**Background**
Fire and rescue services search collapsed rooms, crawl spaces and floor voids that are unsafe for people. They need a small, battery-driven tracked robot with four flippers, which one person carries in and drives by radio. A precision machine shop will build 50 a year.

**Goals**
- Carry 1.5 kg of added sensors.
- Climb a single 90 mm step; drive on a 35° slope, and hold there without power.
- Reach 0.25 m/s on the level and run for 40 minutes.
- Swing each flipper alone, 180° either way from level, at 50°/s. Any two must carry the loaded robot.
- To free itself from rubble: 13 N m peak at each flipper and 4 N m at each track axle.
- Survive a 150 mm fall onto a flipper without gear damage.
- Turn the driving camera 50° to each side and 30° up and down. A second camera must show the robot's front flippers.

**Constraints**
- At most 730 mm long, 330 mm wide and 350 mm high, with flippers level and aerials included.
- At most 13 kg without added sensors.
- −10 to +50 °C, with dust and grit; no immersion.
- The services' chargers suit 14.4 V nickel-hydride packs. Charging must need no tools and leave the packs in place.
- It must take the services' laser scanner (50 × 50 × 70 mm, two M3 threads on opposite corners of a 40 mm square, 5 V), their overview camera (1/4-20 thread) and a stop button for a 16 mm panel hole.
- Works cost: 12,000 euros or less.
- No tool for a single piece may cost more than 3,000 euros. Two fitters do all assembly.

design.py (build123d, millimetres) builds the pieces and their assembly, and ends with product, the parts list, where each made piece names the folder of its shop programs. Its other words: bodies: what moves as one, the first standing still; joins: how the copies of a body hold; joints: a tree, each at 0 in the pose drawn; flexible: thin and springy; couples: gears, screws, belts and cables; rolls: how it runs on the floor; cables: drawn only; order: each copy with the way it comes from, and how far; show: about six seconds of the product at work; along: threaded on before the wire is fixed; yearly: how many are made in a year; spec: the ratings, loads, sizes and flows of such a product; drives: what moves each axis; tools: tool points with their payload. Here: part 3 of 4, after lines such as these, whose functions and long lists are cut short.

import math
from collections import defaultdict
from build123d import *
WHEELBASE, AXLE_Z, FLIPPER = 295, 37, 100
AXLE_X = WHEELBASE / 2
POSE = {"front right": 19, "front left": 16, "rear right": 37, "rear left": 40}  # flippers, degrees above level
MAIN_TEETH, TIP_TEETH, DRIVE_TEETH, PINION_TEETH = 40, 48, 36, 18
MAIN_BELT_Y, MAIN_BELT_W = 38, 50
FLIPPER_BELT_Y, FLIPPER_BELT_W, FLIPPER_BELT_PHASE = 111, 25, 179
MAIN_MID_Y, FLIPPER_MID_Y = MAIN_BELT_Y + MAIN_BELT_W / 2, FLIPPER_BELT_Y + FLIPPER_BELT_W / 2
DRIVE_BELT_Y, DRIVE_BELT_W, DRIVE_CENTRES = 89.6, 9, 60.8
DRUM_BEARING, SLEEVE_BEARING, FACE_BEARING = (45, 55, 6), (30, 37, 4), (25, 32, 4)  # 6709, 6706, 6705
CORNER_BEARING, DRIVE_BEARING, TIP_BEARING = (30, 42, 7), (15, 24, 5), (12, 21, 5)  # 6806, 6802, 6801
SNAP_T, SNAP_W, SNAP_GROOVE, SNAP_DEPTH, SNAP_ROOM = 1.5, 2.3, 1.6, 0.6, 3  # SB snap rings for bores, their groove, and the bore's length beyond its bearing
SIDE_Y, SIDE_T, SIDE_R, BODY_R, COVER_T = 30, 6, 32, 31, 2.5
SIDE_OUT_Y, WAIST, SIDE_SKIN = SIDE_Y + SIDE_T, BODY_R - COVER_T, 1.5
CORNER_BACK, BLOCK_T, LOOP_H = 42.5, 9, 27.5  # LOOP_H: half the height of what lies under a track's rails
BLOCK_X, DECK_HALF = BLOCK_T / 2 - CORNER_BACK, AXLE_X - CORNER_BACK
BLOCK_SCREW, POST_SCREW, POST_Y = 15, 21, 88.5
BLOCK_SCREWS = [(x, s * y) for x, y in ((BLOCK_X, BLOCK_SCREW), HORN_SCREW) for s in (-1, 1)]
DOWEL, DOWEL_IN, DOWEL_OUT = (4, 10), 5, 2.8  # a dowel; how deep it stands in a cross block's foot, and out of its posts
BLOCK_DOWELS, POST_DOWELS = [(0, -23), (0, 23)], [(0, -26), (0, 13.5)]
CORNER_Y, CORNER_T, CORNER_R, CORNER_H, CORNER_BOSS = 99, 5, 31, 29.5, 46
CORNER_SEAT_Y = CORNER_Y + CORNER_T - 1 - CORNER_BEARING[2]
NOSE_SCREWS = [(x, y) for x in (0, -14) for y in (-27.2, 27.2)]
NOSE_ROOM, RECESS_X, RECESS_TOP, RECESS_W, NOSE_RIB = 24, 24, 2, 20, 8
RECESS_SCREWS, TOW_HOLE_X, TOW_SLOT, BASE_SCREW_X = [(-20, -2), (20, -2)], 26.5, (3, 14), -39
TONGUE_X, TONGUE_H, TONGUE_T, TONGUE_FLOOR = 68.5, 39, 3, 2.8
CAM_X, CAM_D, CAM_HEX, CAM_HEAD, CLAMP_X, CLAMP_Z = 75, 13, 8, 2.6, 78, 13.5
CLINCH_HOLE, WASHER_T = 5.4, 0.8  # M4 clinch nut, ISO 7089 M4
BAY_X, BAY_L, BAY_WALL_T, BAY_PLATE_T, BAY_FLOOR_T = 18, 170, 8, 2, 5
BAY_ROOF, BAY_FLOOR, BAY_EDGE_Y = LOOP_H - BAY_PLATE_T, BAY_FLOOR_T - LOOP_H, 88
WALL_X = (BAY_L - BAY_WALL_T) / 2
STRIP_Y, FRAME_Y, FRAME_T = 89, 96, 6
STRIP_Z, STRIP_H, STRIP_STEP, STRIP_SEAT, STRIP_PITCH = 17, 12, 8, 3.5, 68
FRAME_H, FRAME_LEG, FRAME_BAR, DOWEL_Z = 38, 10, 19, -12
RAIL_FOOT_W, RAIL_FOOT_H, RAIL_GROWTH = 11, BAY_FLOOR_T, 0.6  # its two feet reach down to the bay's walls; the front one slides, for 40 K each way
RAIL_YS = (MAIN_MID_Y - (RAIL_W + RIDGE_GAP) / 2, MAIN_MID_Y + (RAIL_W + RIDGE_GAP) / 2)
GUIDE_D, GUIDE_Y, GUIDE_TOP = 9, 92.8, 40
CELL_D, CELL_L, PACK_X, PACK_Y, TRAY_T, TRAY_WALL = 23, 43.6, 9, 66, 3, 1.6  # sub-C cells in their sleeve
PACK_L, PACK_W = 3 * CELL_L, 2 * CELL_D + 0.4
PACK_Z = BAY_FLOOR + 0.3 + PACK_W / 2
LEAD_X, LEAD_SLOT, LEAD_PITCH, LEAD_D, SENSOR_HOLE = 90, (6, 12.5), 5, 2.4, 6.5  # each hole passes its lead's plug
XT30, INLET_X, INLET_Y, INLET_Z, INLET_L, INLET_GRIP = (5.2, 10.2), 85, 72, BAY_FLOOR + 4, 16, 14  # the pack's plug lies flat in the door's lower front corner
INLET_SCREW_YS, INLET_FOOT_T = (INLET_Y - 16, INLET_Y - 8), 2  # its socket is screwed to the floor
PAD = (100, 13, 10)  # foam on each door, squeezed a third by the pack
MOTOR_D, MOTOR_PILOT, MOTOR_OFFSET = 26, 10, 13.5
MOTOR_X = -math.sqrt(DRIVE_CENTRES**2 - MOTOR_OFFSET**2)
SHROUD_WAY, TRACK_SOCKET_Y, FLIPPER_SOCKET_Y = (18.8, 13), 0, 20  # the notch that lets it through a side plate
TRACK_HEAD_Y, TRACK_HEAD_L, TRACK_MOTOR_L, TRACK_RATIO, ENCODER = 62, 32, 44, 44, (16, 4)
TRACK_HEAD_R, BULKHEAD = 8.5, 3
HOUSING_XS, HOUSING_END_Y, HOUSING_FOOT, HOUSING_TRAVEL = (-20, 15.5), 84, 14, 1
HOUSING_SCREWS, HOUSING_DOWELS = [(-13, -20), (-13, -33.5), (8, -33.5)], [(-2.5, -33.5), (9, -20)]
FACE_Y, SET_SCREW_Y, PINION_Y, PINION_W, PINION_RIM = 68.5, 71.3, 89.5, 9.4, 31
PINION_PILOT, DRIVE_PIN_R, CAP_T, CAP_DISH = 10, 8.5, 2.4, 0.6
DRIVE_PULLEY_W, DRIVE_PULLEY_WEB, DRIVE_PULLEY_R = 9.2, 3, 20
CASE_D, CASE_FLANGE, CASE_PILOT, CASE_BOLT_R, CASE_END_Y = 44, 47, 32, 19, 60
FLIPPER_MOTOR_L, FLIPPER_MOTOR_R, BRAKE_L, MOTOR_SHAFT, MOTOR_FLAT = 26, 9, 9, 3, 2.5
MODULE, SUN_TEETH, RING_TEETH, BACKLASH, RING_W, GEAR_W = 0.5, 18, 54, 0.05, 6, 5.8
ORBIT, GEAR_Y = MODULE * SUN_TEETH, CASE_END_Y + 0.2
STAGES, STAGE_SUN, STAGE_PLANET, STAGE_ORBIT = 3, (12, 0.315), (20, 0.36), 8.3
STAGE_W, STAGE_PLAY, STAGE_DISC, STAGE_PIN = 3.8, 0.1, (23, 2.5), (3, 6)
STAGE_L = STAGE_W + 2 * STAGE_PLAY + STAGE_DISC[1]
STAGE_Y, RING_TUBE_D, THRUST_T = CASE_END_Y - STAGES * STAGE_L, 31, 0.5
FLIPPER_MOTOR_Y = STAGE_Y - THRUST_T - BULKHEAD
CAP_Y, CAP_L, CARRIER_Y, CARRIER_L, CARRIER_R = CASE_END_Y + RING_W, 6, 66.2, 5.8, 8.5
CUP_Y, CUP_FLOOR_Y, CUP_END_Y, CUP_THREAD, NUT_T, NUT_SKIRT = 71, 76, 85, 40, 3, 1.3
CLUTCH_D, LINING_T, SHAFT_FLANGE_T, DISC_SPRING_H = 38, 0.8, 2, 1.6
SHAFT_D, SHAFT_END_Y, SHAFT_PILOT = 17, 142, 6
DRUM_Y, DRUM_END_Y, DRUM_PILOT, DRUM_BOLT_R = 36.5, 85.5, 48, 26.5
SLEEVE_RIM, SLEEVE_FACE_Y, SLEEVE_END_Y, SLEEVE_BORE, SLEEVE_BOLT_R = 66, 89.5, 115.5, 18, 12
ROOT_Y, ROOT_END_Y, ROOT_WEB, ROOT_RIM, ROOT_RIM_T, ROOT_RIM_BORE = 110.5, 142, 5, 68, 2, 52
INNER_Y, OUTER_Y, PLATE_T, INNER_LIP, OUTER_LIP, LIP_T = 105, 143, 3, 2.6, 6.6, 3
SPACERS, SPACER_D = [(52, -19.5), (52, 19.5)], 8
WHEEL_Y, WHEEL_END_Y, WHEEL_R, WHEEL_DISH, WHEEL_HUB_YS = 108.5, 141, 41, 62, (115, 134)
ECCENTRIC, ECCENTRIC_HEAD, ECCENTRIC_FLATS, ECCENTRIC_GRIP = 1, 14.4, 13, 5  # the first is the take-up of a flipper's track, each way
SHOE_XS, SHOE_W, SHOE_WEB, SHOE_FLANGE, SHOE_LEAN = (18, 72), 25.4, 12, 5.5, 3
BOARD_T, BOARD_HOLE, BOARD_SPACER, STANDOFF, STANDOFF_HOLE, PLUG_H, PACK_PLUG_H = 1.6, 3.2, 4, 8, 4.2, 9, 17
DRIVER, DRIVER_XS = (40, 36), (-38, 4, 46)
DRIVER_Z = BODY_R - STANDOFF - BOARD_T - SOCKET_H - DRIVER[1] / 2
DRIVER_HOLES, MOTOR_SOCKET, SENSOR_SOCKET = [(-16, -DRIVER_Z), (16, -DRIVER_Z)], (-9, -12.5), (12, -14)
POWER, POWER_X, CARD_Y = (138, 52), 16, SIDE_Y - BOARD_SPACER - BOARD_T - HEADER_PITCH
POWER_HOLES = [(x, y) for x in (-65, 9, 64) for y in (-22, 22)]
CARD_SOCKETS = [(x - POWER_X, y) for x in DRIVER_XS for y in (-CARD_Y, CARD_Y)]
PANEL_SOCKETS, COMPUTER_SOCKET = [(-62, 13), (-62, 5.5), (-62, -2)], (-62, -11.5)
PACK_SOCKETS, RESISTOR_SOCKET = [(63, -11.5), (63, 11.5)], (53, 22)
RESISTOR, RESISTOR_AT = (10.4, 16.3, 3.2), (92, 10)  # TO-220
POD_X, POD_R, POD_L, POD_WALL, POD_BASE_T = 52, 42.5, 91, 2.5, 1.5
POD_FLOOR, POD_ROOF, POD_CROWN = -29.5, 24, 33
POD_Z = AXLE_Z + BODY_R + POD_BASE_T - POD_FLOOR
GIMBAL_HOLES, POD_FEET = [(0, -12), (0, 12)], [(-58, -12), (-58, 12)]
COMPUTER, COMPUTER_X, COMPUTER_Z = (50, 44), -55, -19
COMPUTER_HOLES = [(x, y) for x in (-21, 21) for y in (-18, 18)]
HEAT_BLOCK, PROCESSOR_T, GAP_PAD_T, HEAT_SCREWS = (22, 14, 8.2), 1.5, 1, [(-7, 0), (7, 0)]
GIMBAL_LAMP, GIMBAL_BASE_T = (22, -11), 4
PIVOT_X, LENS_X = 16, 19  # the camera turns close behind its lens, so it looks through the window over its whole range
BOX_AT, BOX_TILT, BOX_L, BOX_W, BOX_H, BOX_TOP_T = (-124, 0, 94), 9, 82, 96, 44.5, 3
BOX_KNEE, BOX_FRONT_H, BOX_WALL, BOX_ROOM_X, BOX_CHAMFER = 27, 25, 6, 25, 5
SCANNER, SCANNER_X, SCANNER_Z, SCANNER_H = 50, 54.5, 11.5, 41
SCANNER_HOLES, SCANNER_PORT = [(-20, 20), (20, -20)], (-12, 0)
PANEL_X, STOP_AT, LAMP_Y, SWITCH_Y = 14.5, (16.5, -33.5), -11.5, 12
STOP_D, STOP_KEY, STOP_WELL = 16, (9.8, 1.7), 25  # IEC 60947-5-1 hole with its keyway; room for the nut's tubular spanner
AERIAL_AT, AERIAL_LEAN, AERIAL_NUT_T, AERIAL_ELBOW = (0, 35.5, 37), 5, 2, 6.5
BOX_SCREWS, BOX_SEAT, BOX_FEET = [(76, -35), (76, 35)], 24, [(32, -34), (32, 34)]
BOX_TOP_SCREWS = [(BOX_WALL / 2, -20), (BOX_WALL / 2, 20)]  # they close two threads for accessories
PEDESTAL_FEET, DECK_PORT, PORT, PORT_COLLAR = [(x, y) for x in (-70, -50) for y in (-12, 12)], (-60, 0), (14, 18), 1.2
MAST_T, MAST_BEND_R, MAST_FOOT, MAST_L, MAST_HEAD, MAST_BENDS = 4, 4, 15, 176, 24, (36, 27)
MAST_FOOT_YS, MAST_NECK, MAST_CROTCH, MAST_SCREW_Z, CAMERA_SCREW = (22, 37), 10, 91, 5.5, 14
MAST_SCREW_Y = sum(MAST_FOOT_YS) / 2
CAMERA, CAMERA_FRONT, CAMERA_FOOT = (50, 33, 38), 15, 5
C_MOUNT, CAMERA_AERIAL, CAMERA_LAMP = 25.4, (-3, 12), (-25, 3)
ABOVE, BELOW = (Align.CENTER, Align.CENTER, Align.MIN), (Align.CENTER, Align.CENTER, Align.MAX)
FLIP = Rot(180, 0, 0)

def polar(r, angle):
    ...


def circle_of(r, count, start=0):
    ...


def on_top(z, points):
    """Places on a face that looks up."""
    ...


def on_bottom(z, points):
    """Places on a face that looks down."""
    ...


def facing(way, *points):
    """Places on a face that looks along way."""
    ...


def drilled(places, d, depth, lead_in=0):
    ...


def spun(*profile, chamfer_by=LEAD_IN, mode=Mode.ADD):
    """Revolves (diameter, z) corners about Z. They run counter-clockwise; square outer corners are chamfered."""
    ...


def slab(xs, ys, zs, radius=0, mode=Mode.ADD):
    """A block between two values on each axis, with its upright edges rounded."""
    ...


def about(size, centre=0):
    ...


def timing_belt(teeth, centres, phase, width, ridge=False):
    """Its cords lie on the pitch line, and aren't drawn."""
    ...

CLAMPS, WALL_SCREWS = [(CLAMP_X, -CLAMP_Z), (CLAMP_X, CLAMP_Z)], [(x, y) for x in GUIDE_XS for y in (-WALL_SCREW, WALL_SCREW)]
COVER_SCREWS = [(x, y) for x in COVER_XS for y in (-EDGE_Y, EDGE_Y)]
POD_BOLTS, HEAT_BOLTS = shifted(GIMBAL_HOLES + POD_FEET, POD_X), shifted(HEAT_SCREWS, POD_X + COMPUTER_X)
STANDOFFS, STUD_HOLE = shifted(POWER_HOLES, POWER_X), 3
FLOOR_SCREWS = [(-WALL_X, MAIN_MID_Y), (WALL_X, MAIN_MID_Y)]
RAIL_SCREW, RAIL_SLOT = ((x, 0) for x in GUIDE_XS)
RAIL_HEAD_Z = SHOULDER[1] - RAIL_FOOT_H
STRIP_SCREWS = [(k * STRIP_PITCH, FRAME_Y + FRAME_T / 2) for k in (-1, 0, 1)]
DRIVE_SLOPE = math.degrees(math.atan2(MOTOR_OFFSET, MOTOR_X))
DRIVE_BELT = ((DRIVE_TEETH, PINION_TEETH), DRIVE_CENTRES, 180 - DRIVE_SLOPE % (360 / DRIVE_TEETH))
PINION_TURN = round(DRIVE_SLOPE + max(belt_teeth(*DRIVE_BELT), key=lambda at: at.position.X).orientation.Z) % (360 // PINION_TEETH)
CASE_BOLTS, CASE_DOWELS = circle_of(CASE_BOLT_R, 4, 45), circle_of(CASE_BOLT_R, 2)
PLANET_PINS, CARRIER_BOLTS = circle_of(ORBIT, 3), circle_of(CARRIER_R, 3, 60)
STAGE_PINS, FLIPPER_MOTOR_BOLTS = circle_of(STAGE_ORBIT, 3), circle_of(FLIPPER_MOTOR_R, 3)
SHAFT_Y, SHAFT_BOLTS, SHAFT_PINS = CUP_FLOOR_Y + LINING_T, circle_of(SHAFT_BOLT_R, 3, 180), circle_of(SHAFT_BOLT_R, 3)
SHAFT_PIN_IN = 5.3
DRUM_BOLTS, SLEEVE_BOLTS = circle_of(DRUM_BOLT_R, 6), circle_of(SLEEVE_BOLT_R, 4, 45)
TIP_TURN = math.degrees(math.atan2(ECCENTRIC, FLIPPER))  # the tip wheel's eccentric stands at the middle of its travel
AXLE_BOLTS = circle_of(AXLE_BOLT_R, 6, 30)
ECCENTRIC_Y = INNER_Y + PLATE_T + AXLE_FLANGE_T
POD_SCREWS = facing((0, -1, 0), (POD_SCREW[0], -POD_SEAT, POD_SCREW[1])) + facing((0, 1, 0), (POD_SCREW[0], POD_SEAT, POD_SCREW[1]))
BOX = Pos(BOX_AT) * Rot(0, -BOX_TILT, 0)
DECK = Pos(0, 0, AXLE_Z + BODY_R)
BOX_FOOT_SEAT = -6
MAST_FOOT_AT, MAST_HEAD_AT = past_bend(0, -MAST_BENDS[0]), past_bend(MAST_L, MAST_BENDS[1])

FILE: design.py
def make_drive_belt():
    return timing_belt(*DRIVE_BELT, DRIVE_BELT_W)


def make_battery_pack():
    """Twelve cells in a shrink sleeve, three long and two by two."""
    with BuildPart() as pack:
        with BuildSketch(Plane.YZ):
            with GridLocations(CELL_D, CELL_D, 2, 2):
                Circle(PACK_W / 2 - CELL_D / 2)
            RectangleRounded(PACK_W - 6, PACK_W - 6, 9)
        extrude(amount=PACK_L / 2, both=True)
    return pack.part


def make_gimbal_base():
    floor = POD_FLOOR + POD_WALL
    top = floor + GIMBAL_BASE_T
    with BuildPart() as base:
        with BuildSketch(Plane.XY.offset(floor)):
            Circle(18)
            with Locations((PIVOT_X, 0)):
                Circle(10)
                Circle(4, mode=Mode.SUBTRACT)
        extrude(amount=GIMBAL_BASE_T)
        slab((-24, -16), about(10), (floor, top))
        slab((-24, -21), about(10), (floor, -12))
        slab((12, GIMBAL_LAMP[0] + 2), about(5, GIMBAL_LAMP[1]), (floor, floor + 2), 1)
        drilled(on_bottom(floor, GIMBAL_HOLES), 3, GIMBAL_BASE_T)
    return base.part


def make_gimbal_lamp():
    with BuildPart() as lamp:
        spun((0, 0), (3, 0), (3, 2), (2, 3), (0, 3.3), chamfer_by=0)
    return lamp.part


def make_gimbal_yoke():
    """About the point where pan and tilt meet."""
    table, bridge = POD_FLOOR + POD_WALL + GIMBAL_BASE_T, (-19, -17)
    with BuildPart() as yoke:
        spun((0, table - 3.5), (7.95, table - 3.5), (7.95, table), (12, table), (12, bridge[0]), (0, bridge[0]), chamfer_by=0)
        slab(about(9), about(31), bridge)
        for side in (-1, 1):
            with BuildSketch(Plane.XZ.offset(side * 12.1)):
                Circle(9)
                Polygon((-4.5, bridge[0]), (4.5, bridge[0]), (9, 0), (-9, 0), align=None)
                Circle(3, mode=Mode.SUBTRACT)
            extrude(amount=side * 3.4)
        with Locations(Pos(0, 18, 0) * Rot(90, 0, 0)):  # tilt motor
            Cylinder(7, 5)
        slab(about(14), (-17, -15.5), (-13, 6))  # side board
    return yoke.part


def make_zoom_camera():
    with BuildPart() as camera:
        with BuildSketch(Plane.YZ.offset(LENS_X - 45)):
            RectangleRounded(24, 24, 3.5)
        extrude(amount=30)
        fillet(camera.edges().group_by(Axis.X)[0], 3)
        with Locations(Rot(90, 0, 0)):
            Cylinder(2.97, 30)
        with Locations(Rot(0, 90, 0)):
            Cylinder(9.5, LENS_X, align=ABOVE)
            Cylinder(10.5, LENS_X - 12, align=ABOVE)
        drilled(facing((1, 0, 0), (LENS_X, 0, 0)), 14, 2, 1)
    return camera.part


def make_computer():
    with BuildPart() as computer:
        slab(about(COMPUTER[0]), about(COMPUTER[1]), (0, BOARD_T), 2)
        slab((-COMPUTER[0] / 2, -14), about(24), (0, 12))  # sockets
        slab((COMPUTER[0] / 2 - 5, COMPUTER[0] / 2), about(12), (0, 7))
        slab(about(HEAT_BLOCK[1]), about(HEAT_BLOCK[1]), (-PROCESSOR_T, 0))  # processor
        slab((-11, 5), (-18, -2), (0, 3))  # memory
        slab((-12, 16), (2, 20), (0, 6))  # radio
        drilled(on_top(BOARD_T, COMPUTER_HOLES), 2.5, BOARD_T)
    return computer.part


def make_scanner_body():
    with BuildPart() as body:
        slab(about(SCANNER), about(SCANNER), (0, SCANNER_H - 1.5), 2.5)
        drilled(on_bottom(0, SCANNER_HOLES), 3, 6)
    return body.part


def make_scanner_head():
    with BuildPart() as head:
        slab(about(SCANNER), about(SCANNER), (0, 1.5), 2.5)
        spun((0, 0), (42, 0), (42, 4), (40.5, 5), (39.5, 15), (38, 16), (35.5, 29.5), (33.5, 30.5), (0, 30.5), chamfer_by=0)
    return head.part


def make_stop_button():
    with BuildPart() as button:
        spun((0, -22), (14, -22), (14, -10), (STOP_D, -10), (STOP_D, 0), (20, 0), (20, 1), (18.5, 1.5), (18, 10), (0, 10), chamfer_by=0.3)
        slab((0.4 - STOP_KEY[0], 0), about(STOP_KEY[1] - 0.2), (-2, 0), 0.6)  # keeps it from turning when it is twisted to release
    return button.part


def make_stop_nut():
    with BuildPart() as nut:
        spun((STOP_D, 0), (20, 0), (20, 3), (STOP_D, 3), chamfer_by=0.3)
        with PolarLocations(10, 4):
            Box(2, 3, 3, align=ABOVE, mode=Mode.SUBTRACT)
    return nut.part


def make_stop_cap():
    with BuildPart() as cap:
        spun((0, 0), (22, 0), (24, 1), (24, 3), (21, 4.5), (10, 5.3), (0, 5.5), chamfer_by=0)
    return cap.part


def make_main_switch():
    with BuildPart() as switch:
        slab(about(7.8), about(4.8), (-17.1, 0))
        slab(about(19), about(12.7), (-11, 0))
        slab(about(21), about(15), (0, 2))
        with BuildSketch(Plane.XZ):
            Polygon((-8.3, 2), (8.3, 2), (8.3, 5.1), (-8.3, 3), align=None)
        extrude(amount=5, both=True)
    return switch.part


def make_lamp():
    with BuildPart() as lamp:
        slab(about(3), about(0.5), (-4, 0))
        spun((0, 0), (5.8, 0), (5.8, 1), (5, 1), (5, 6.1), (0, 6.1), chamfer_by=0)
        with Locations((0, 0, 6.1)):
            Sphere(2.5, arc_size1=0, align=(Align.CENTER, Align.CENTER, Align.MIN))
    return lamp.part


def make_aerial_socket():
    """SMA, from the inside of the wall at z = 0."""
    with BuildPart() as socket:
        spun((0, -6), (4, -6), (4, -2), (8, -2), (8, 0), (6.35, 0), (6.35, BOX_WALL + 6), (0, BOX_WALL + 6), chamfer_by=0.2)
    return socket.part


def make_aerial():
    """It stands along Z; its coupling nut lies along X."""
    with BuildPart() as aerial:
        spun((0, -4), (8, -4), (8, 30), (6.6, 42), (6.2, 122), (4, 125), (0, 125), chamfer_by=1)
        spun((7, 16), (9, 16), (9, 16.6), (7, 16.6), chamfer_by=0, mode=Mode.SUBTRACT)  # the knuckle's seam
        with Locations(Pos(0, 0, 11) * Rot(0, 90, 0)):  # and its rivet
            Cylinder(1.3, 8.6)
        with Locations(Rot(0, 90, 0)):
            Cylinder(3.9, AERIAL_ELBOW, align=ABOVE)
        drilled(facing((1, 0, 0), (AERIAL_ELBOW, 0, 0)), 6.35, 4)
    return aerial.part


CAMERA_AXIS = CAMERA_FOOT + CAMERA[2] / 2
CAMERA_REAR = (CAMERA_FRONT - CAMERA[0], CAMERA_AERIAL[0], CAMERA_AXIS + CAMERA_AERIAL[1])


def make_mast_camera():
    """Its 1/4-20 thread lies at the origin."""
    length, width, height = CAMERA
    with BuildPart() as camera:
        with BuildSketch(Plane.YZ.offset(CAMERA_FRONT)):
            with Locations((0, CAMERA_AXIS)):
                RectangleRounded(width, height, 1.5)
        extrude(amount=-length)
        for x in (CAMERA_FRONT - 3, CAMERA_FRONT - length + 2):  # seams of its end covers
            with BuildSketch(Plane.YZ.offset(x)):
                with Locations((0, CAMERA_AXIS)):
                    Rectangle(width, height)
                    RectangleRounded(width - 0.6, height - 0.6, 1.2, mode=Mode.SUBTRACT)
            extrude(amount=0.4, mode=Mode.SUBTRACT)
        for s in (-1, 1):  # a sunk panel in each side
            with BuildSketch(Plane.XZ.offset(s * width / 2)):
                with Locations((CAMERA_FRONT - length / 2, CAMERA_AXIS)):
                    RectangleRounded(length - 16, height - 16, 2)
            extrude(amount=-s * 0.4, mode=Mode.SUBTRACT)
        slab((-10, 13), about(22), (0, CAMERA_FOOT + 1), 2)
        drilled(on_top(CAMERA_FOOT + height, [CAMERA_LAMP]), 4, 2)
        drilled(on_bottom(0, [(0, 0)]), 6.35, 8)
        drilled(on_top(CAMERA_FOOT + height, [(-12, 0)]), 3, 2)
        drilled(facing((1, 0, 0), (CAMERA_FRONT, 0, CAMERA_AXIS)), C_MOUNT, 5)
        drilled(facing((-1, 0, 0), CAMERA_REAR), 4, 6)
    return camera.part


def make_mast_lamp():
    with BuildPart() as lamp:
        spun((0, -2), (4, -2), (4, 0.4), (2.6, 1), (0, 1.2), chamfer_by=0)
    return lamp.part


def make_mast_lens():
    with BuildPart() as lens:
        spun((0, -4), (C_MOUNT, -4), (C_MOUNT, 0), (29, 0), (29, 5), (27, 5), (27, 14), (29, 14), (29, 20), (27.5, 20), (27.5, 22), (30, 22), (30, 28), (29, 28), (29, 37), (25, 37), (20, 34), (0, 35.5))
        with Locations(Pos(0, 0, 2.5) * Rot(0, 0, 50) * Rot(0, 90, 0) * Pos(0, 0, 14)):  # locking screw
            Cylinder(1, 4, align=ABOVE)
            with Locations((0, 0, 4)):
                Cylinder(2, 4, align=ABOVE)
    return lens.part


def make_mast_aerial():
    with BuildPart() as aerial:
        spun((0, -5), (4, -5), (4, 0), (6, 0), (6, 5), (4.5, 5), (4.5, 12), (2.6, 14), (2.6, 65), (4.5, 66), (4.5, 75), (0, 75), chamfer_by=0.8)
    return aerial.part


def make_cable_bush():
    """Split, so that it goes round its lead after the plug has passed the hole."""
    with BuildPart() as bush:
        spun((2.1, -1), (SENSOR_HOLE + 2.5, -1), (SENSOR_HOLE + 2.5, 0), (SENSOR_HOLE + 0.1, 0), (SENSOR_HOLE + 0.1, SIDE_T), (2.1, SIDE_T), chamfer_by=0.2)
    return bush.part


def make_pack_bush():
    """Split like the round one; it runs on through the cheek's tongue."""
    with BuildPart() as bush:
        for more, height in ((0.1, SIDE_T), (2.5, -1)):
            with BuildSketch():
                SlotOverall(LEAD_SLOT[1] + more, LEAD_SLOT[0] + more, rotation=90)
            extrude(amount=height)
        drilled(on_top(SIDE_T, [(0, y) for y in about(LEAD_PITCH)]), LEAD_D + 0.1, SIDE_T + 1)
    return bush.part


def make_insert():
    with BuildPart() as insert:
        spun((3, -6), (4, -6), (4, 0), (3, 0), chamfer_by=0)
    return insert.part


# ---------------------------------------------------------------- where the copies go, in the order of assembly
# Every screw in metal, and each clutch nut once it is set, gets medium thread locker; the joins list it only for the pinions
PLACES, BODIES, JOINS, JOINTS, COUPLES, DRIVES = defaultdict(list), defaultdict(list, frame=[]), [], [], [], []
UP, DOWN = (0, 0, 1), (0, 0, -1)
SIDES, ENDS = {"right": -1, "left": 1}, {"front": 1, "rear": -1}
CORNERS = [f"{end} {side}" for side in SIDES for end in ENDS]
AXLE = {f"{end} {side}": Plane((x * AXLE_X, 0, AXLE_Z), (x, 0, 0), (0, y, 0)).location for side, y in SIDES.items() for end, x in ENDS.items()}
BAY = {side: Pos(BAY_X, 0, AXLE_Z) * Rot(0, 0, 90 - 90 * y) for side, y in SIDES.items()}
MOTOR = {side: AXLE[f"rear {side}"] * Pos(MOTOR_X, MOTOR_OFFSET) for side in SIDES}
DRIVER_AT = {(side, x): Plane((x, y * (SIDE_Y - BOARD_SPACER), AXLE_Z + DRIVER_Z), (y, 0, 0), (0, -y, 0)).location for side, y in SIDES.items() for x in DRIVER_XS}
BELLY, POD = Pos(0, 0, AXLE_Z - BODY_R), Pos(POD_X, 0, POD_Z)
POWER_AT = DECK * Pos(POWER_X, 0, -STANDOFF) * FLIP  # it hangs under the deck, parts down
RESISTOR_ON = DECK * Pos(*RESISTOR_AT, -COVER_T) * Rot(0, 180, 0)
INLET = {side: Plane((INLET_X, y * INLET_Y, AXLE_Z + INLET_Z), (-y, 0, 0), (0, y, 0)).location for side, y in SIDES.items()}
MAST = BOX * Plane((0, 0, MAST_FOOT), (0, 0, 1), (-1, 0, 0)).location * MAST_FOOT_AT.inverse()
OF = {}  # (corner or side, piece): the copy, where joints and belts name it


def out(y):
    return Pos(0, 0, y)


def toward(frame, way):
    return [round(v, 6) for v in (frame * Pos(way)).position - frame.position]


def place(piece, frame, *spots, body="frame", key=None):
    names = []
    for spot in spots or [Pos()]:
        PLACES[piece].append(frame * spot)
        names.append(f"{piece}-{len(PLACES[piece])}")
    BODIES[body] += names
    OF[key, piece] = names[0]
    return names


def put(names, frame, way=UP, travel=80):
    return {"put": names, "from": toward(frame, way), "travel": travel}


def fit(piece, frame, *spots, way=UP, travel=80, body="frame", key=None):
    """Places copies, and gives the step that brings them in along way."""
    return put(place(piece, frame, *spots, body=body, key=key), frame, way, travel)


def screws(piece, frame, spots, body="frame", travel=30):
    return put(place(piece, frame, *spots, body=body), frame * spots[0], UP, travel)


def group(name, steps, frame, way=UP, travel=150):
    return [{"group": name, "steps": steps}, put(["@" + name], frame, way, travel)]


def join(how, *pairs):
    JOINS.extend([a, b, how] for a, b in pairs)


def last(piece, count=1):
    """The names of the latest copies of a piece."""
    return [f"{piece}-{len(PLACES[piece]) - k}" for k in reversed(range(count))]


def bearing(kind, frame, y, inner_body, outer_body, way=UP):
    rings = place(f"{kind} inner ring", frame, out(y), body=inner_body) + place(f"{kind} outer ring", frame, out(y), body=outer_body)
    return put(rings, frame, way)


def seat(rings, housing):
    """The outer ring is pressed in first; the shaft then slides into the inner one, so no press goes through the balls."""
    join("press", (rings["put"][1], housing))


def snap_ring(kind, frame, y, housing, way=UP, body="frame"):
    step = fit(f"{kind} snap ring", frame, out(y), way=way, travel=30, body=body)
    join("snap", (*step["put"], housing))
    return step


def hinge(name, on, frame, axis, limits=None):
    JOINTS.append({"name": name, "type": "hinge", "on": on, "moves": name, "at": list(frame.position), "axis": list(axis), **({"range": limits} if limits else {})})


def track_of(corner):
    """The rear pulleys are the driven ones."""
    end, side = corner.split()
    return f"{side} track" if end == "rear" else f"{corner} pulley"


def motor(kind, frame, face_y, length, key):
    return (place(f"{kind} stator", frame, out(face_y), key=key) + place(f"{kind} rotor", frame, out(face_y), body=f"{key} rotor", key=key)
            + place(f"{kind} brake", frame, out(face_y - length)))


def track_gear_motor(side):
    at, face = MOTOR[side], TRACK_HEAD_Y - TRACK_HEAD_L
    head = place("Track gearhead", at, out(TRACK_HEAD_Y)) + place("Track gearhead output", at, out(TRACK_HEAD_Y) * Rot(0, 0, 90), body=f"{side} pinion", key=side)
    return put(head + motor("Track", at, face, TRACK_MOTOR_L, side) + place("Track encoder", at, out(face - TRACK_MOTOR_L - BRAKE_L)), at, DOWN, 120)


def lead_plug(frame, y, stator):
    """A motor passes the side plate bare, and its lead is plugged in afterwards."""
    step = fit("Motor lead plug", frame, out(y), way=(-1, 0, 0), travel=10)
    join("press", (*step["put"], stator))  # its sprung contacts grip
    return {"put": step["put"], "path": [toward(frame, (-6, 0, 0)), toward(frame, (0, 0, -80))]}


def dowels(frame, spots, seat_in, way=UP):
    step = fit("Dowel", frame, *spots, way=way, travel=30)
    join("press", *[(pin, seat_in) for pin in step["put"]])
    return step


def planet_stage(corner, carrier, planets, sun, teeth):
    """The joints and couples of one stage. planets: their bodies, copies and places; sun: its body and copy; teeth: those of sun and planet."""
    raises = (0, -ENDS[corner.split()[0]], 0)
    hinge(sun[0], "frame", AXLE[corner] * out(abs(planets[0][2].position.Y)), raises)
    for body, copy, at in planets:
        hinge(body, carrier, at, raises)
        COUPLES.append({"follows": body, "drive": carrier, "ratio": -RING_TEETH / teeth[1], "between": [copy, OF[corner, "Ring gear"]], "planet": True})
    COUPLES.append({"follows": sun[0], "drive": carrier, "ratio": 1 + RING_TEETH / teeth[0], "between": [sun[1], planets[0][1]], "planet": True})


def first_stages(corner):
    """Each carrier is built up with its pins, planets and the next sun, and dropped into the ring. Gives the steps, and the stages from the output back to the motor."""
    steps, stages, sun = [], [], (f"{corner} rotor", OF[corner, "Motor pinion"])
    for k in range(STAGES):
        at, body, disc = AXLE[corner] * out(STAGE_Y + k * STAGE_L), f"{corner} stage {k + 1}", out(STAGE_L - STAGE_DISC[1])
        carrier, next_sun = ("Stage carrier", "Stage sun") if k < STAGES - 1 else ("Sun carrier", "Sun gear")
        stage = [fit(carrier, at, disc, body=body), fit("Stage pin", at, *on_top(STAGE_L - STAGE_PLAY - STAGE_PIN[1], STAGE_PINS), way=DOWN, travel=30, body=body),
                 fit(next_sun, at, disc, travel=30, body=body, key=corner)]
        join("press", *[(pin, *last(carrier)) for pin in last("Stage pin", 3)])
        join("glue", (*last(next_sun), *last(carrier)))  # retaining compound; the teeth take the torque
        planets = []
        for n, spot in enumerate(on_top(STAGE_PLAY, STAGE_PINS), 1):
            stage.append(fit("Stage planet", at, spot * Rot(0, 0, 120 * (n - 1) + 180 / STAGE_PLANET[0]), way=DOWN, travel=30, body=f"{body} planet {n}"))
            planets.append((f"{body} planet {n}", *last("Stage planet"), at * spot))
        steps += group(body, stage, at, travel=60)
        stages.insert(0, (body, planets, sun, (STAGE_SUN[0], STAGE_PLANET[0])))
        sun = (body, *last(next_sun))
    return steps, stages


def flipper_actuator(corner):
    """Motor, four greased planetary stages, the output face and the clutch."""
    at, arm, sun = AXLE[corner], f"{corner} flipper", f"{corner} stage {STAGES}"
    planets = [f"{corner} planet {k}" for k in (1, 2, 3)]
    steps = [
        fit("Actuator case", at, out(SIDE_OUT_Y), key=corner),
        *group(f"{corner} motor", [put(motor("Flipper", at, FLIPPER_MOTOR_Y, FLIPPER_MOTOR_L, corner), at, DOWN),
                                   fit("Motor pinion", at, out(STAGE_Y + STAGE_PLAY), travel=30, body=f"{corner} rotor", key=corner)], at, DOWN),
        screws("Countersunk screw M3x6", at, on_top(FLIPPER_MOTOR_Y + BULKHEAD, FLIPPER_MOTOR_BOLTS)),
        fit("Thrust washer", at, out(STAGE_Y - THRUST_T)),
        fit("Case dowel", at, *on_top(CASE_END_Y - 4.5, CASE_DOWELS)),
        fit("Ring gear", at, out(CASE_END_Y), key=corner),
    ]
    gearing, stages = first_stages(corner)
    join("glue", (OF[corner, "Motor pinion"], OF[corner, "Flipper rotor"]))  # retaining compound; the flat takes the torque
    join("press", *[(pin, OF[corner, "Actuator case"]) for pin in last("Case dowel", 2)])
    carrier = [
        fit("Planet carrier", at, out(CARRIER_Y), body=arm, key=corner),
        fit("Planet pin", at, *on_top(GEAR_Y, PLANET_PINS), way=DOWN, body=arm),
        *[fit("Planet gear", at, Pos(x, y, GEAR_Y) * Rot(0, 0, 180 / SUN_TEETH), way=DOWN, body=name, key=name) for name, (x, y) in zip(planets, PLANET_PINS)],
        *group(f"{corner} cap", [fit("Actuator cap", at, out(CAP_Y), key=corner), rings := bearing("Face bearing", at, CUP_Y - FACE_BEARING[2], arm, "frame", DOWN)], at),
    ]
    seat(rings, OF[corner, "Actuator cap"])  # the clutch cup clamps the inner ring
    join("press", *[(pin, OF[corner, "Planet carrier"]) for pin in last("Planet pin", 3)])
    washer_y = SHAFT_Y + SHAFT_FLANGE_T + LINING_T
    steps += [
        *gearing,
        *group(f"{corner} carrier", carrier, at),
        screws("Button screw M3x20", at, on_top(CAP_Y + CAP_L, CASE_BOLTS)),
        fit("Clutch cup", at, out(CUP_Y), body=arm, key=corner),
        screws("Countersunk screw M3x8", at, on_top(CUP_FLOOR_Y, CARRIER_BOLTS), arm),
        fit("Friction washer", at, out(CUP_FLOOR_Y), body=arm),
        fit("Flipper shaft", at, out(SHAFT_Y) * flipper_turn(corner), body=arm, key=corner),
        fit("Friction washer", at, out(washer_y - LINING_T), body=arm),
        fit("Pressure plate", at, out(washer_y), body=arm),
        fit("Disc spring", at, out(washer_y + LINING_T), body=arm),
        fit("Clutch nut", at, out(CUP_END_Y - NUT_T), body=arm),  # 2 faces x 0.35 x 1600 N x 13.8 mm = 15.5 N m
        fit("Drive pin", at * flipper_turn(corner), *on_top(SHAFT_END_Y - SHAFT_PIN_IN, SHAFT_PINS), body=arm),
    ]
    join("press", *[(pin, OF[corner, "Flipper shaft"]) for pin in last("Drive pin", len(SHAFT_PINS))])
    raises = (0, -ENDS[corner.split()[0]], 0)
    hinge(arm, "frame", at * out(INNER_Y), raises, [-180 - POSE[corner], 180 - POSE[corner]])
    wheels = [(name, OF[name, "Planet gear"], at * spot) for name, spot in zip(planets, on_top(GEAR_Y, PLANET_PINS))]
    for stage in [(arm, wheels, (sun, OF[corner, "Sun gear"]), (SUN_TEETH, SUN_TEETH)), *stages]:
        planet_stage(corner, *stage)
    # 20 mN m x 665.5 x 0.72 = 9.6 N m, and 13 N m at 1.5 A; 6000 rpm / 665.5 = 54 degrees a second
    DRIVES.append({"joint": arm, "by": [OF[corner, "Flipper stator"], OF[corner, "Flipper rotor"]], "rated": 9, "peak": 13, "speed": 50, "brake": True})
    return group(f"{corner} actuator", steps, at)


def track_actuator(side):
    at, pinion, track = MOTOR[side], f"{side} pinion", f"{side} track"
    steps = [
        fit("Drive housing", at, out(SIDE_OUT_Y), key=side),
        track_gear_motor(side),
        screws("Cap screw M2.5x8", at, on_top(TRACK_HEAD_Y + BULKHEAD, circle_of(TRACK_HEAD_R, 3, 30))),
        *(pair := [bearing("Drive bearing", at, HOUSING_END_Y - k * DRIVE_BEARING[2], pinion, "frame") for k in (2, 1)]),
        fit("Face flange", at, out(FACE_Y), body=pinion, key=side),
        screws("Set screw M3x4", at, facing((0, 1, 0), (0, 6.48, SET_SCREW_Y)), pinion),
        fit("Drive pin", at, *on_top(PINION_Y - 3, circle_of(DRIVE_PIN_R, 2)), body=pinion),
        fit("Drive pinion", at, out(PINION_Y) * Rot(0, 0, PINION_TURN), body=pinion, key=side),
    ]
    for rings in pair:
        seat(rings, OF[side, "Drive housing"])
        join("glue", (rings["put"][0], OF[side, "Face flange"]))  # retaining compound
    join("press", *[(pin, OF[side, "Face flange"]) for pin in last("Drive pin", 2)])
    join("glue", (OF[side, "Face flange"], OF[side, "Track gearhead output"]))  # retaining compound, beside the set screw on the flat
    hinge(pinion, "frame", at * out(PINION_Y), (0, 1, 0))
    hinge(f"{side} rotor", "frame", at, (0, 1, 0))
    COUPLES.append({"follows": f"{side} rotor", "drive": pinion, "ratio": TRACK_RATIO, "between": [OF[side, "Track rotor"], OF[side, "Track gearhead output"]], "unit": True})
    # 3.8 A x 17 mN m/A x 88 x 0.72 = 4 N m at the peak; 7300 rpm on the level / 88 = 83 rpm, x 200 mm a turn = 0.28 m/s
    DRIVES.append({"joint": track, "by": [OF[side, "Track stator"], OF[side, "Track rotor"]], "rated": 2.5, "peak": 4, "speed": 500, "brake": True})
    return group(f"{side} track actuator", steps, at)


def plugged(board, frame, sockets):
    """A board's plugs, soldered in before it is fitted."""
    steps = [fit(piece, frame, *[Pos(x, y, BOARD_T) * Rot(0, 0, turn) for x, y in spots], travel=30) for piece, spots, turn in sockets]
    join("solder", *[(name, board) for step in steps for name in step["put"]])  # only the socket is soldered; its plug is drawn as one with it
    return steps


def cross_block(corner):
    at = AXLE[corner] * Pos(BLOCK_X, 0)
    block = [fit("Cross block", at, out(SIDE_OUT_Y), key=corner)]
    block += [dowels(at, on_bottom(SIDE_OUT_Y + DOWEL_IN, BLOCK_DOWELS), OF[corner, "Cross block"], DOWN),
              dowels(at, on_top(CORNER_Y + DOWEL_OUT - DOWEL[1], POST_DOWELS), OF[corner, "Cross block"])]
    return [*group(f"{corner} cross block", block, at), screws("Cap screw M4x16", AXLE[corner], on_bottom(SIDE_Y, BLOCK_SCREWS))]


def side_frame(side):
    """A side plate and its cheek, with all that is screwed to them."""
    rear, front, bay, ahead = AXLE[f"rear {side}"], AXLE[f"front {side}"], BAY[side], SIDES[side]
    body, tongue = front * Pos(-AXLE_X, 0), SIDE_Y + TONGUE_FLOOR + TONGUE_T
    steps = [
        fit("Side plate", rear, Pos(-AXLE_X, 0, SIDE_Y), key=side),
        fit("Clinch nut", body, *on_bottom(SIDE_Y, CLAMPS + [(CAM_X, 0)]), way=DOWN, travel=30),
        dowels(MOTOR[side], on_top(SIDE_Y + 0.5, HOUSING_DOWELS), OF[side, "Side plate"]),
        cheek := fit("Nose cheek" if side == "right" else "Sliding cheek", front, out(SIDE_Y)),
        fit("Tension cam", body, Pos(CAM_X, 0, SIDE_Y + TONGUE_FLOOR)),
        screws("Button screw M4x12", body, on_top(tongue + CAM_HEAD, [(CAM_X, 0)])),
        # Cam and clamp screws are reached from the empty battery bay. Each track is set to 80 N on its own.
        fit("Washer M4", body, *on_top(tongue, CLAMPS), travel=30),
        screws("Cap screw M4x10", body, on_top(tongue + WASHER_T, CLAMPS)),
    ]
    join("press", *[(nut, OF[side, "Side plate"]) for nut in last("Clinch nut", 3)])
    for end in ENDS:
        steps += [*flipper_actuator(f"{end} {side}"), screws("Cap screw M3x12", AXLE[f"{end} {side}"], on_bottom(SIDE_Y, CASE_BOLTS)), *cross_block(f"{end} {side}"),
                  lead_plug(AXLE[f"{end} {side}"], FLIPPER_SOCKET_Y, OF[f"{end} {side}", "Flipper stator"])]
    steps += [
        *track_actuator(side),
        fit("Washer M4", MOTOR[side], *on_top(SIDE_OUT_Y + HOUSING_FOOT, HOUSING_SCREWS), travel=50),
        screws("Cap screw M4x20", MOTOR[side], on_top(SIDE_OUT_Y + HOUSING_FOOT + WASHER_T, HOUSING_SCREWS), travel=60),
        lead_plug(MOTOR[side], TRACK_SOCKET_Y, OF[side, "Track stator"]),
        fit("Bay wall", bay, Pos(ahead * WALL_X, SIDE_OUT_Y), Pos(-ahead * WALL_X, SIDE_OUT_Y), way=(0, 1, 0)),
        screws("Cap screw M3x12", body, on_bottom(SIDE_Y, WALL_SCREWS)),
        fit("Frame dowel", bay, *facing((0, 1, 0), *[(x, FRAME_Y - 4.5, DOWEL_Z) for x in (ahead * WALL_X, -ahead * WALL_X)]), way=(0, 1, 0)),
        fit("Cable bush", body, *on_top(SIDE_Y, [(s * (AXLE_X + BLOCK_X), 0) for s in (1, -1)]), way=DOWN),
        fit("Pack bush", body, Pos(LEAD_X, 0, SIDE_Y), way=DOWN),
    ]
    plate = OF[side, "Side plate"]
    join("press", *zip(last("Frame dowel", 2), last("Bay wall", 2)), *zip(last("Cable bush", 2) + last("Pack bush"), (*cheek["put"], plate, plate)))
    return group(f"{side} side", steps, rear, UP, 250)


def chassis():
    noses = [Plane((x * AXLE_X, 0, AXLE_Z), (x, 0, 0), (0, -x, 0)).location for x in ENDS.values()]
    steps = [*side_frame("right"), fit("Nose", Pos(), *noses, way=(0, 1, 0), travel=120), *side_frame("left")]
    steps += [screws("Countersunk screw M3x12", AXLE[corner], on_top(SIDE_OUT_Y, NOSE_SCREWS)) for corner in CORNERS if corner != "front left"]
    steps.append(screws("Shoulder screw", AXLE["front left"], on_top(SIDE_Y, NOSE_SCREWS)))
    steps += [screws("Cap screw M3x5", at, facing((1, 0, 0), *[(RECESS_X, y, z) for z, y in RECESS_SCREWS])) for at in noses]
    for side, bay in BAY.items():
        floor = [fit("Bay floor", bay, out(-LOOP_H)), fit("Battery socket", INLET[side], way=(0, 1, 0), key=side),
                 screws("Button screw M3x6", out(AXLE_Z), on_top(BAY_FLOOR + INLET_FOOT_T, [(INLET_X, SIDES[side] * y) for y in INLET_SCREW_YS]))]
        steps += [*group(f"{side} floor", floor, bay, DOWN), screws("Countersunk screw M3x10", bay, on_bottom(-LOOP_H, FLOOR_SCREWS)), fit("Bay plate", bay, out(BAY_ROOF))]
        for s in (1, -1):
            for y in RAIL_YS:
                at = Pos(0, SIDES[side] * y, AXLE_Z) * Rot(90 - 90 * s, 0, 0) * out(LOOP_H)
                steps += [fit("Slide rail", at), screws("Button screw M3x10", at, on_top(RAIL_HEAD_Z, [RAIL_SCREW])), screws("Shoulder screw", at, on_top(-RAIL_FOOT_H, [RAIL_SLOT]))]
    return steps


def rises(corner):
    """1 if the Y of a corner's axle points up."""
    return round(toward(AXLE[corner], (0, 1, 0))[2])


def flipper_turn(corner):
    return Rot(0, 0, rises(corner) * POSE[corner])


def sleeve_frame(corner):
    """The sleeve is screwed on at the one of its six places where the root pulley meets the flipper belt's teeth."""
    step = 360 // MAIN_TEETH
    return AXLE[corner] * Rot(0, 0, next(turn for turn in (0, 60, 120) if (turn - rises(corner) * (POSE[corner] + FLIPPER_BELT_PHASE)) % step == 0))


def looped(name, frame, body, key):
    """An endless track is looped slack round its wheels, so that its ridge drops into their grooves; then they go on together."""
    steps = [fit(f"{name} timing belt", frame, body=body, key=key), fit(f"{name} belt", frame, body=body)]
    join("overmould", (*last(f"{name} belt"), *last(f"{name} timing belt")))
    return [{"group": f"{key} tread", "steps": steps}, {"put": [f"@{key} tread"], "in_place": "wound"}]

def track(side):
    """Main pulleys, main belt, sleeves, drive belt and corner plates."""
    corners, rear, steps = [f"{end} {side}" for end in ENDS], AXLE[f"rear {side}"], []
    for corner in corners:
        at, wheel = AXLE[corner], track_of(corner)
        pulley = [fit("Main pulley", at, out(DRUM_Y), body=wheel, key=corner), rings := bearing("Drum bearing", at, SIDE_OUT_Y + 1, "frame", wheel, DOWN)]
        steps += group(f"{corner} main pulley", pulley, at)
        seat(rings, OF[corner, "Main pulley"])
        hinge(wheel, "frame", at * out(MAIN_MID_Y), (0, 1, 0))
    steps = group(f"{side} main track", steps + looped("Main", rear * Pos(-WHEELBASE, 0, MAIN_BELT_Y), "frame", side), rear)
    for corner in corners:
        at, wheel = sleeve_frame(corner), track_of(corner)
        sleeve = [fit("Pulley sleeve", at, out(DRUM_END_Y), body=wheel, key=corner), fit("Lip seal", at, out(DRUM_END_Y), way=DOWN, body=wheel)]
        join("press", (*last("Lip seal"), OF[corner, "Pulley sleeve"]))
        steps += [*group(f"{corner} sleeve", sleeve, at), screws("Countersunk screw M3x10", at, on_top(SLEEVE_FACE_Y, DRUM_BOLTS), wheel)]
    at, pinion = sleeve_frame(corners[1]), f"{side} pinion"
    steps += [
        fit("Drive pulley", at, out(SLEEVE_FACE_Y), body=f"{side} track", key=side),
        screws("Countersunk screw M3x6", at, on_top(SLEEVE_FACE_Y + DRIVE_PULLEY_WEB, circle_of(DRIVE_PULLEY_R, 3, 30)), f"{side} track"),
        fit("Drive belt", rear, out(DRIVE_BELT_Y) * Rot(0, 0, DRIVE_SLOPE), key=side),
        fit("Pinion cap", MOTOR[side], out(PINION_Y + PINION_W), body=pinion),
        screws("Button screw M3x14", MOTOR[side], [out(PINION_Y + PINION_W + CAP_T - CAP_DISH)], pinion),
    ]
    join("glue", (*last("Button screw M3x14"), OF[side, "Face flange"]))  # thread locker
    for corner in corners:
        at = AXLE[corner]
        plate = [fit("Corner plate", at, out(CORNER_Y)), rings := bearing("Corner bearing", at, CORNER_SEAT_Y, track_of(corner), "frame", DOWN),
                 snap_ring("Corner", at, CORNER_SEAT_Y - SNAP_T, *last("Corner plate"), DOWN), fit("Angle sensor", at, out(CORNER_Y), way=DOWN)]
        seat(rings, *last("Corner plate"))
        join("glue", (*last("Angle sensor"), *last("Corner plate")))
        steps += [*group(f"{corner} corner plate", plate, at), screws("Countersunk screw M3x12", at, on_top(CORNER_Y + CORNER_T, [(BLOCK_X, -POST_SCREW), (BLOCK_X, POST_SCREW)]))]
    COUPLES.append({"follows": track_of(corners[0]), "drive": f"{side} track", "between": [OF[corner, "Main pulley"] for corner in corners], "belt": OF[side, "Main timing belt"]})
    COUPLES.append({"follows": pinion, "drive": f"{side} track", "between": [OF[side, "Drive pinion"], OF[side, "Drive pulley"]], "belt": OF[side, "Drive belt"]})
    return steps


def flipper(corner):
    at, hub, arm, wheel, idler = AXLE[corner] * flipper_turn(corner), sleeve_frame(corner), f"{corner} flipper", track_of(corner), f"{corner} tip wheel"
    tip, face = at * Pos(FLIPPER, 0), INNER_Y + PLATE_T
    spindle = tip * Rot(0, 0, 90 - 90 * rises(corner)) * Pos(0, ECCENTRIC)
    inner = [
        fit("Inner flipper plate", at, out(INNER_Y), body=arm, key=corner),
        rings := bearing("Sleeve bearing", at, INNER_Y + 1, wheel, arm),
        snap_ring("Sleeve", at, INNER_Y + 1 + SLEEVE_BEARING[2], OF[corner, "Inner flipper plate"], body=arm),
        fit("Magnet ring", at, out(INNER_Y), way=DOWN, body=arm),
        fit("Tip axle", tip, out(face), body=arm, key=corner),
        screws("Countersunk screw M3x8", tip, on_bottom(INNER_Y, AXLE_BOLTS), arm),
        fit("Flipper spacer", at, *on_top(face, SPACERS), body=arm),
        screws("Countersunk screw M3x10", at, on_bottom(INNER_Y, SPACERS), arm),
    ]
    seat(rings, OF[corner, "Inner flipper plate"])
    join("glue", (*last("Magnet ring"), OF[corner, "Inner flipper plate"]))
    root = [fit("Root pulley", hub, out(ROOT_Y), body=wheel, key=corner), fit("Root flange", hub, out(ROOT_Y - ROOT_RIM_T), way=DOWN, body=wheel)]
    join("press", (*last("Root flange"), OF[corner, "Root pulley"]))
    belt = Rot(0, 0, rises(corner) * TIP_TURN) * (out(FLIPPER_BELT_Y) if rises(corner) > 0 else out(FLIPPER_BELT_Y + FLIPPER_BELT_W) * FLIP)
    idle = [
        fit("Tip wheel", spindle, out(WHEEL_Y), body=idler, key=corner),
        first := bearing("Tip bearing", spindle, WHEEL_HUB_YS[0], arm, idler, DOWN),
        fit("Tip spacer", spindle, out(WHEEL_HUB_YS[0] + TIP_BEARING[2]), body=arm),
        second := bearing("Tip bearing", spindle, WHEEL_HUB_YS[1] - TIP_BEARING[2], arm, idler),
        fit("Tip eccentric", spindle, out(ECCENTRIC_Y), body=arm),  # each track is set to 70 N
        fit("Tip collar", spindle, out(ECCENTRIC_Y), way=DOWN, body=arm),
    ]
    for rings in (first, second):
        seat(rings, OF[corner, "Tip wheel"])
    steps = [
        fit("Bearing spacer", at, out(CORNER_Y + SLEEVE_BEARING[2]), body=wheel),
        *group(f"{corner} inner plate", inner, at),
        fit("Bearing spacer", at, out(INNER_Y + 1 + SLEEVE_BEARING[2]), body=wheel),
        *group(f"{corner} flipper track", [*group(f"{corner} root pulley", root, at), *group(idler, idle, at),
                                           fit("Flipper shoe", at, out(FLIPPER_MID_Y - SHOE_W / 2), body=arm), *looped("Flipper", at * belt, arm, corner)], at),
        screws("Cap screw M3x12", hub, on_top(SLEEVE_END_Y + ROOT_WEB, SLEEVE_BOLTS), wheel),
        rings := bearing("Face bearing", at, ROOT_END_Y - 1 - FACE_BEARING[2], arm, wheel),
        fit("Outer flipper plate", at, out(OUTER_Y), body=arm, key=corner),
        screws("Button screw M4x12", at, on_top(OUTER_Y + PLATE_T, SHAFT_BOLTS), arm),
        screws("Button screw M3x10", at, on_top(OUTER_Y + PLATE_T, SPACERS), arm),
        screws("Button screw M5x10", tip, [out(OUTER_Y + PLATE_T)], arm),
    ]
    seat(rings, OF[corner, "Root pulley"])
    hinge(idler, arm, spindle * out(FLIPPER_MID_Y), (0, 1, 0))
    COUPLES.append({"follows": idler, "drive": wheel, "between": [OF[corner, "Tip wheel"], OF[corner, "Root pulley"]], "belt": OF[corner, "Flipper timing belt"]})
    return steps


def camera_pod():
    pivot = POD * Pos(PIVOT_X, 0)
    pod = [
        fit("Pod bottom", POD),
        fit("Insert M3x6", POD, *on_bottom(POD_FLOOR, POD_FEET), way=DOWN),
        {"put": place("Dome", POD), "path": [[-12, 0, 0], [0, 0, 80]]},
        {"put": place("Gimbal base", POD) + place("Gimbal lamp", POD, Pos(*GIMBAL_LAMP, POD_FLOOR + POD_WALL + 2))
         + place("Gimbal yoke", pivot, body="camera pan") + place("Zoom camera", pivot, body="camera tilt"), "path": [[-13, 0, 0], [0, 0, 80]]},
        fit("Computer", POD, Pos(COMPUTER_X, 0, COMPUTER_Z)),
        screws("Short tapping screw", POD, on_top(COMPUTER_Z + BOARD_T, [(COMPUTER_X + x, y) for x, y in COMPUTER_HOLES])),
        {"put": place("Pod top", POD), "path": [[POD_WALL, 0, 0], [0, 0, 80]]},
        *[screws("Tapping screw", POD, [spot]) for spot in POD_SCREWS],
    ]
    join("press", *[(insert, "Pod bottom-1") for insert in last("Insert M3x6", 2)])  # knurled, and set with heat
    join("glue", ("Dome-1", "Pod bottom-1"))
    hinge("camera pan", "frame", pivot, UP, [-50, 50])
    hinge("camera tilt", "camera pan", pivot, (0, -1, 0), [-30, 30])
    DRIVES.append({"joint": "camera pan", "by": ["Gimbal base-1", "Gimbal yoke-1"], "rated": 0.05, "peak": 0.08, "speed": 60})
    DRIVES.append({"joint": "camera tilt", "by": ["Gimbal yoke-1", "Zoom camera-1"], "rated": 0.05, "peak": 0.08, "speed": 60})
    block = POD * Pos(COMPUTER_X, 0, POD_FLOOR)
    join("glue", ("Gap pad-1", "Heat block-1"))  # self-adhesive
    return [fit("Pod base", DECK), screws("Button screw M3x8", DECK, [Pos(AXLE_X + BASE_SCREW_X, 0, POD_BASE_T)]),
            fit("Heat block", block), screws("Cap screw M3x8", DECK, on_bottom(-COVER_T, HEAT_BOLTS), travel=80), fit("Gap pad", block, out(HEAT_BLOCK[2])),
            *group("pod", pod, POD), screws("Cap screw M3x10", DECK, on_bottom(-COVER_T, POD_BOLTS), travel=80)]


def sensor_head():
    scanner, panel = BOX * Pos(SCANNER_X, 0, SCANNER_Z), BOX * Pos(PANEL_X, 0, BOX_H)
    camera, aerial = MAST * MAST_HEAD_AT * Pos(CAMERA_SCREW, 0) * Rot(0, 180, 0), BOX * Pos(AERIAL_AT)
    pedestal = [fit("Pedestal", DECK), fit("Insert M3x6", DECK, *on_bottom(0, PEDESTAL_FEET), way=DOWN), fit("Insert M3x6", BOX, *on_top(0, BOX_SCREWS))]
    join("press", *[(insert, "Pedestal-1") for insert in last("Insert M3x6", 6)])  # knurled, and set with heat
    steps = [
        fit("Sensor box", BOX),
        {"put": place("Aerial socket", aerial, Pos(BOX_WALL, 0) * Rot(0, -90, 0)), "path": [toward(BOX, (BOX_WALL + 6.5, 0, 0)), toward(BOX, (0, 0, -70))]},
        fit("Aerial nut", aerial, Rot(0, -90, 0), way=(-1, 0, 0), travel=30),
        fit("Aerial", aerial, Pos(-AERIAL_ELBOW - AERIAL_NUT_T, 0) * Rot(-AERIAL_LEAN, 0, 0), way=(-1, 0, 0), travel=30),
        put(place("Stop button", BOX, Pos(*STOP_AT, BOX_H)) + place("Stop cap", BOX, Pos(*STOP_AT, BOX_H + 10)), BOX),
        fit("Stop nut", BOX, Pos(*STOP_AT, BOX_H - BOX_TOP_T - 3), way=DOWN),
        fit("Lamp", panel, Pos(0, LAMP_Y, -BOX_TOP_T - 1), way=DOWN),
        fit("Main switch", panel, Pos(0, SWITCH_Y) * Rot(0, 0, 90)),
        screws("Button screw M3x6", BOX, on_top(BOX_H, BOX_TOP_SCREWS)),
        put(place("Scanner body", scanner) + place("Scanner head", scanner, out(SCANNER_H - 1.5)), BOX),
        screws("Cap screw M3x8", scanner, on_bottom(-3, SCANNER_HOLES)),
        *group("pedestal", pedestal, BOX, DOWN),
        screws("Button screw M3x30", BOX, on_top(BOX_SEAT, BOX_SCREWS), travel=50),
        screws("Cap screw M3x12", BOX, on_bottom(BOX_FOOT_SEAT, BOX_FEET), travel=50),
    ]
    join("glue", ("Lamp-1", "Sensor box-1"))
    join("snap", ("Main switch-1", "Sensor box-1"))
    mast = [
        fit("Mast", MAST),
        put(place("Mast camera", camera) + place("Mast lens", camera, Pos(CAMERA_FRONT, 0, CAMERA_AXIS) * Rot(0, 90, 0))
            + place("Mast aerial", camera, Pos(CAMERA_REAR) * Rot(0, -90, 0)) + place("Mast lamp", camera, Pos(*CAMERA_LAMP, CAMERA_FOOT + CAMERA[2])), camera),
        screws("Camera screw", camera, on_bottom(-MAST_T, [(0, 0)])),
    ]
    return [*group("sensor head", steps, DECK), screws("Cap screw M3x8", DECK, on_bottom(-COVER_T, PEDESTAL_FEET), travel=80), *group("mast", mast, BOX, (-1, 0, 0)),
            screws("Button screw M4x8", BOX, facing((-1, 0, 0), *[(-MAST_T, y, MAST_SCREW_Z) for y in (-MAST_SCREW_Y, MAST_SCREW_Y)]))]


def deck():
    steps = [fit("Deck", DECK, out(-COVER_T)), fit("Standoff", DECK, *on_bottom(0, STANDOFFS)), fit("Stud", DECK, *on_bottom(0, [RESISTOR_AT])),
             fit("Brake resistor", RESISTOR_ON), fit("Nut M3", RESISTOR_ON, out(RESISTOR[2]))]
    join("press", *[(part, "Deck-1") for part in last("Standoff", len(STANDOFFS)) + last("Stud")])
    return [*group("deck", steps, DECK), screws("Button screw M3x8", DECK, on_top(0, COVER_SCREWS[4:])), fit("Inner belt guide", DECK, *on_top(0, COVER_SCREWS[:4])),
            screws("Cap screw M3x14", DECK, on_top(GUIDE_TOP - BODY_R - 3, COVER_SCREWS[:4]))]


def belly():
    """All boards go in through the open belly, with every plug in view. The drivers plug into the power board, and are screwed from the battery bays."""
    board = [fit("Power board", POWER_AT), *plugged("Power board-1", POWER_AT, [
        ("Card socket", CARD_SOCKETS, 0), ("Panel plug", PANEL_SOCKETS, 90), ("Sensor plug", [COMPUTER_SOCKET], 90), ("Panel plug", [RESISTOR_SOCKET], 0), ("Pack plug", PACK_SOCKETS, 0)])]
    steps = [*group("power board", board, POWER_AT), screws("Button screw M3x6", POWER_AT, on_top(BOARD_T, POWER_HOLES), travel=80)]
    for (side, x), at in DRIVER_AT.items():
        card = [fit("Driver board", at), fit("Board spacer", at, *on_top(0, DRIVER_HOLES), way=DOWN, travel=30)]
        join("press", *[(spacer, *last("Driver board")) for spacer in last("Board spacer", 2)])
        card += plugged(*last("Driver board"), at, [("Card header", [(0, DRIVER[1] / 2)], 0), ("Motor plug", [MOTOR_SOCKET], 0), ("Sensor plug", [SENSOR_SOCKET], 0)])
        steps += [*group(f"{side} driver {x}", card, at, (0, -1, 0)), screws("Button screw M3x10", at, on_bottom(-BOARD_SPACER - SIDE_T, DRIVER_HOLES))]
    return [*steps, fit("Belly plate", BELLY, way=DOWN), screws("Button screw M3x8", BELLY, on_bottom(0, COVER_SCREWS))]


def battery(side):
    """The pack slides in on its tray; cover strip and side frame close the bay, and the two belt guides' screws lock them.
    The pack stays in for charging: finger and thumb take its plug from above and below in the frame's opening, and it goes to the charger."""
    bay, guides = BAY[side], [(-WALL_X, GUIDE_Y), (WALL_X, GUIDE_Y)]
    pack = Pos(PACK_X - BAY_X, 0) * bay
    tray = [fit("Battery tray" if side == "right" else "Left battery tray", pack, out(BAY_FLOOR)), fit("Battery pack", pack, Pos(0, PACK_Y, PACK_Z), way=(0, *polar(1, 45)))]
    door = [fit("Side frame", bay, Pos(0, FRAME_Y, STRIP_Z)), fit("Cover strip", bay, out(STRIP_Z)), screws("Button screw M3x10", bay, on_top(STRIP_Z + STRIP_SEAT, STRIP_SCREWS)),
            fit("Battery pad", bay, Pos(0, FRAME_Y, STRIP_Z - PAD[1] / 2) * Rot(90, 0, 0), way=(0, -1, 0))]
    plug = fit("Battery plug", INLET[side], out(INLET_L - 7) * Rot(0, 0, 90))
    join("glue", (*last("Battery pad"), *last("Side frame")))  # self-adhesive
    join("press", (*last("Battery plug"), OF[side, "Battery socket"]))  # its sprung contacts grip
    return [*group(f"{side} battery", tray, bay, (0, 1, 0)), *group(f"{side} door", door, bay, (0, 1, 0)), fit("Outer belt guide", bay, *on_top(STRIP_Z + STRIP_STEP, guides)),
            screws("Cap screw M3x25", bay, on_top(GUIDE_TOP - 3, guides), travel=40), plug]


ORDER = [*chassis(), *track("right"), *track("left"), *deck(), *camera_pod(), *sensor_head(), *belly(), *battery("right"), *battery("left"),
         *[step for corner in CORNERS for step in flipper(corner)]]


# ---------------------------------------------------------------- harness
# Packs: 14.4 V, each by two 1.5 mm2 wires from its XT30 socket to the power board, and there through a 15 A fuse and an ideal diode.
# Motor rail: 14.4 V 16 A, behind the relay, which closes after a precharge and whose contact the controller checks. From 18.5 V a chopper
#   leads what the motors give back into the 12 ohm brake resistor (28 W; the descent of 35 degrees gives 15 W).
# Logic rail: 5 V 3 A, from the converter on the power board, behind a 2 A fuse and the main switch.
# The six drivers plug into the power board, each behind its own fuse (tracks 4 A, flippers 2 A), for the motor rail, RS-485 and RUN; they make their own 5 V.
# The stop button opens the relay's coil and RUN. Without RUN each driver stops its bridge and drops its brake, so all six axes are held.
# Motor cables, 5 mm, with a plug at each end: two AWG 24 for each phase (tracks 3.8 A peak, flippers 1.5 A), and eight AWG 28 for Hall sensors and brake (0.2 A).
# Sensor cables, four AWG 30: front and rear drivers to the flippers' angle sensors, middle drivers to the tracks' encoders.
#   An angle sensor's cable slides in its bush, and has 30 mm of slack: its SH plug is drawn when the corner plate comes off.
# Panel cables, two AWG 24: stop button, main switch and lamp. The computer takes 5 V and its 3.3 V serial line from the power board,
#   and feeds the scanner (USB), the pan-tilt camera and the aerial. The mast camera has its own cell and radio.
MOTOR_CABLE_D, SENSOR_CABLE_D, PANEL_CABLE_D, DATA_CABLE_D = 5, 2, 2.4, 3
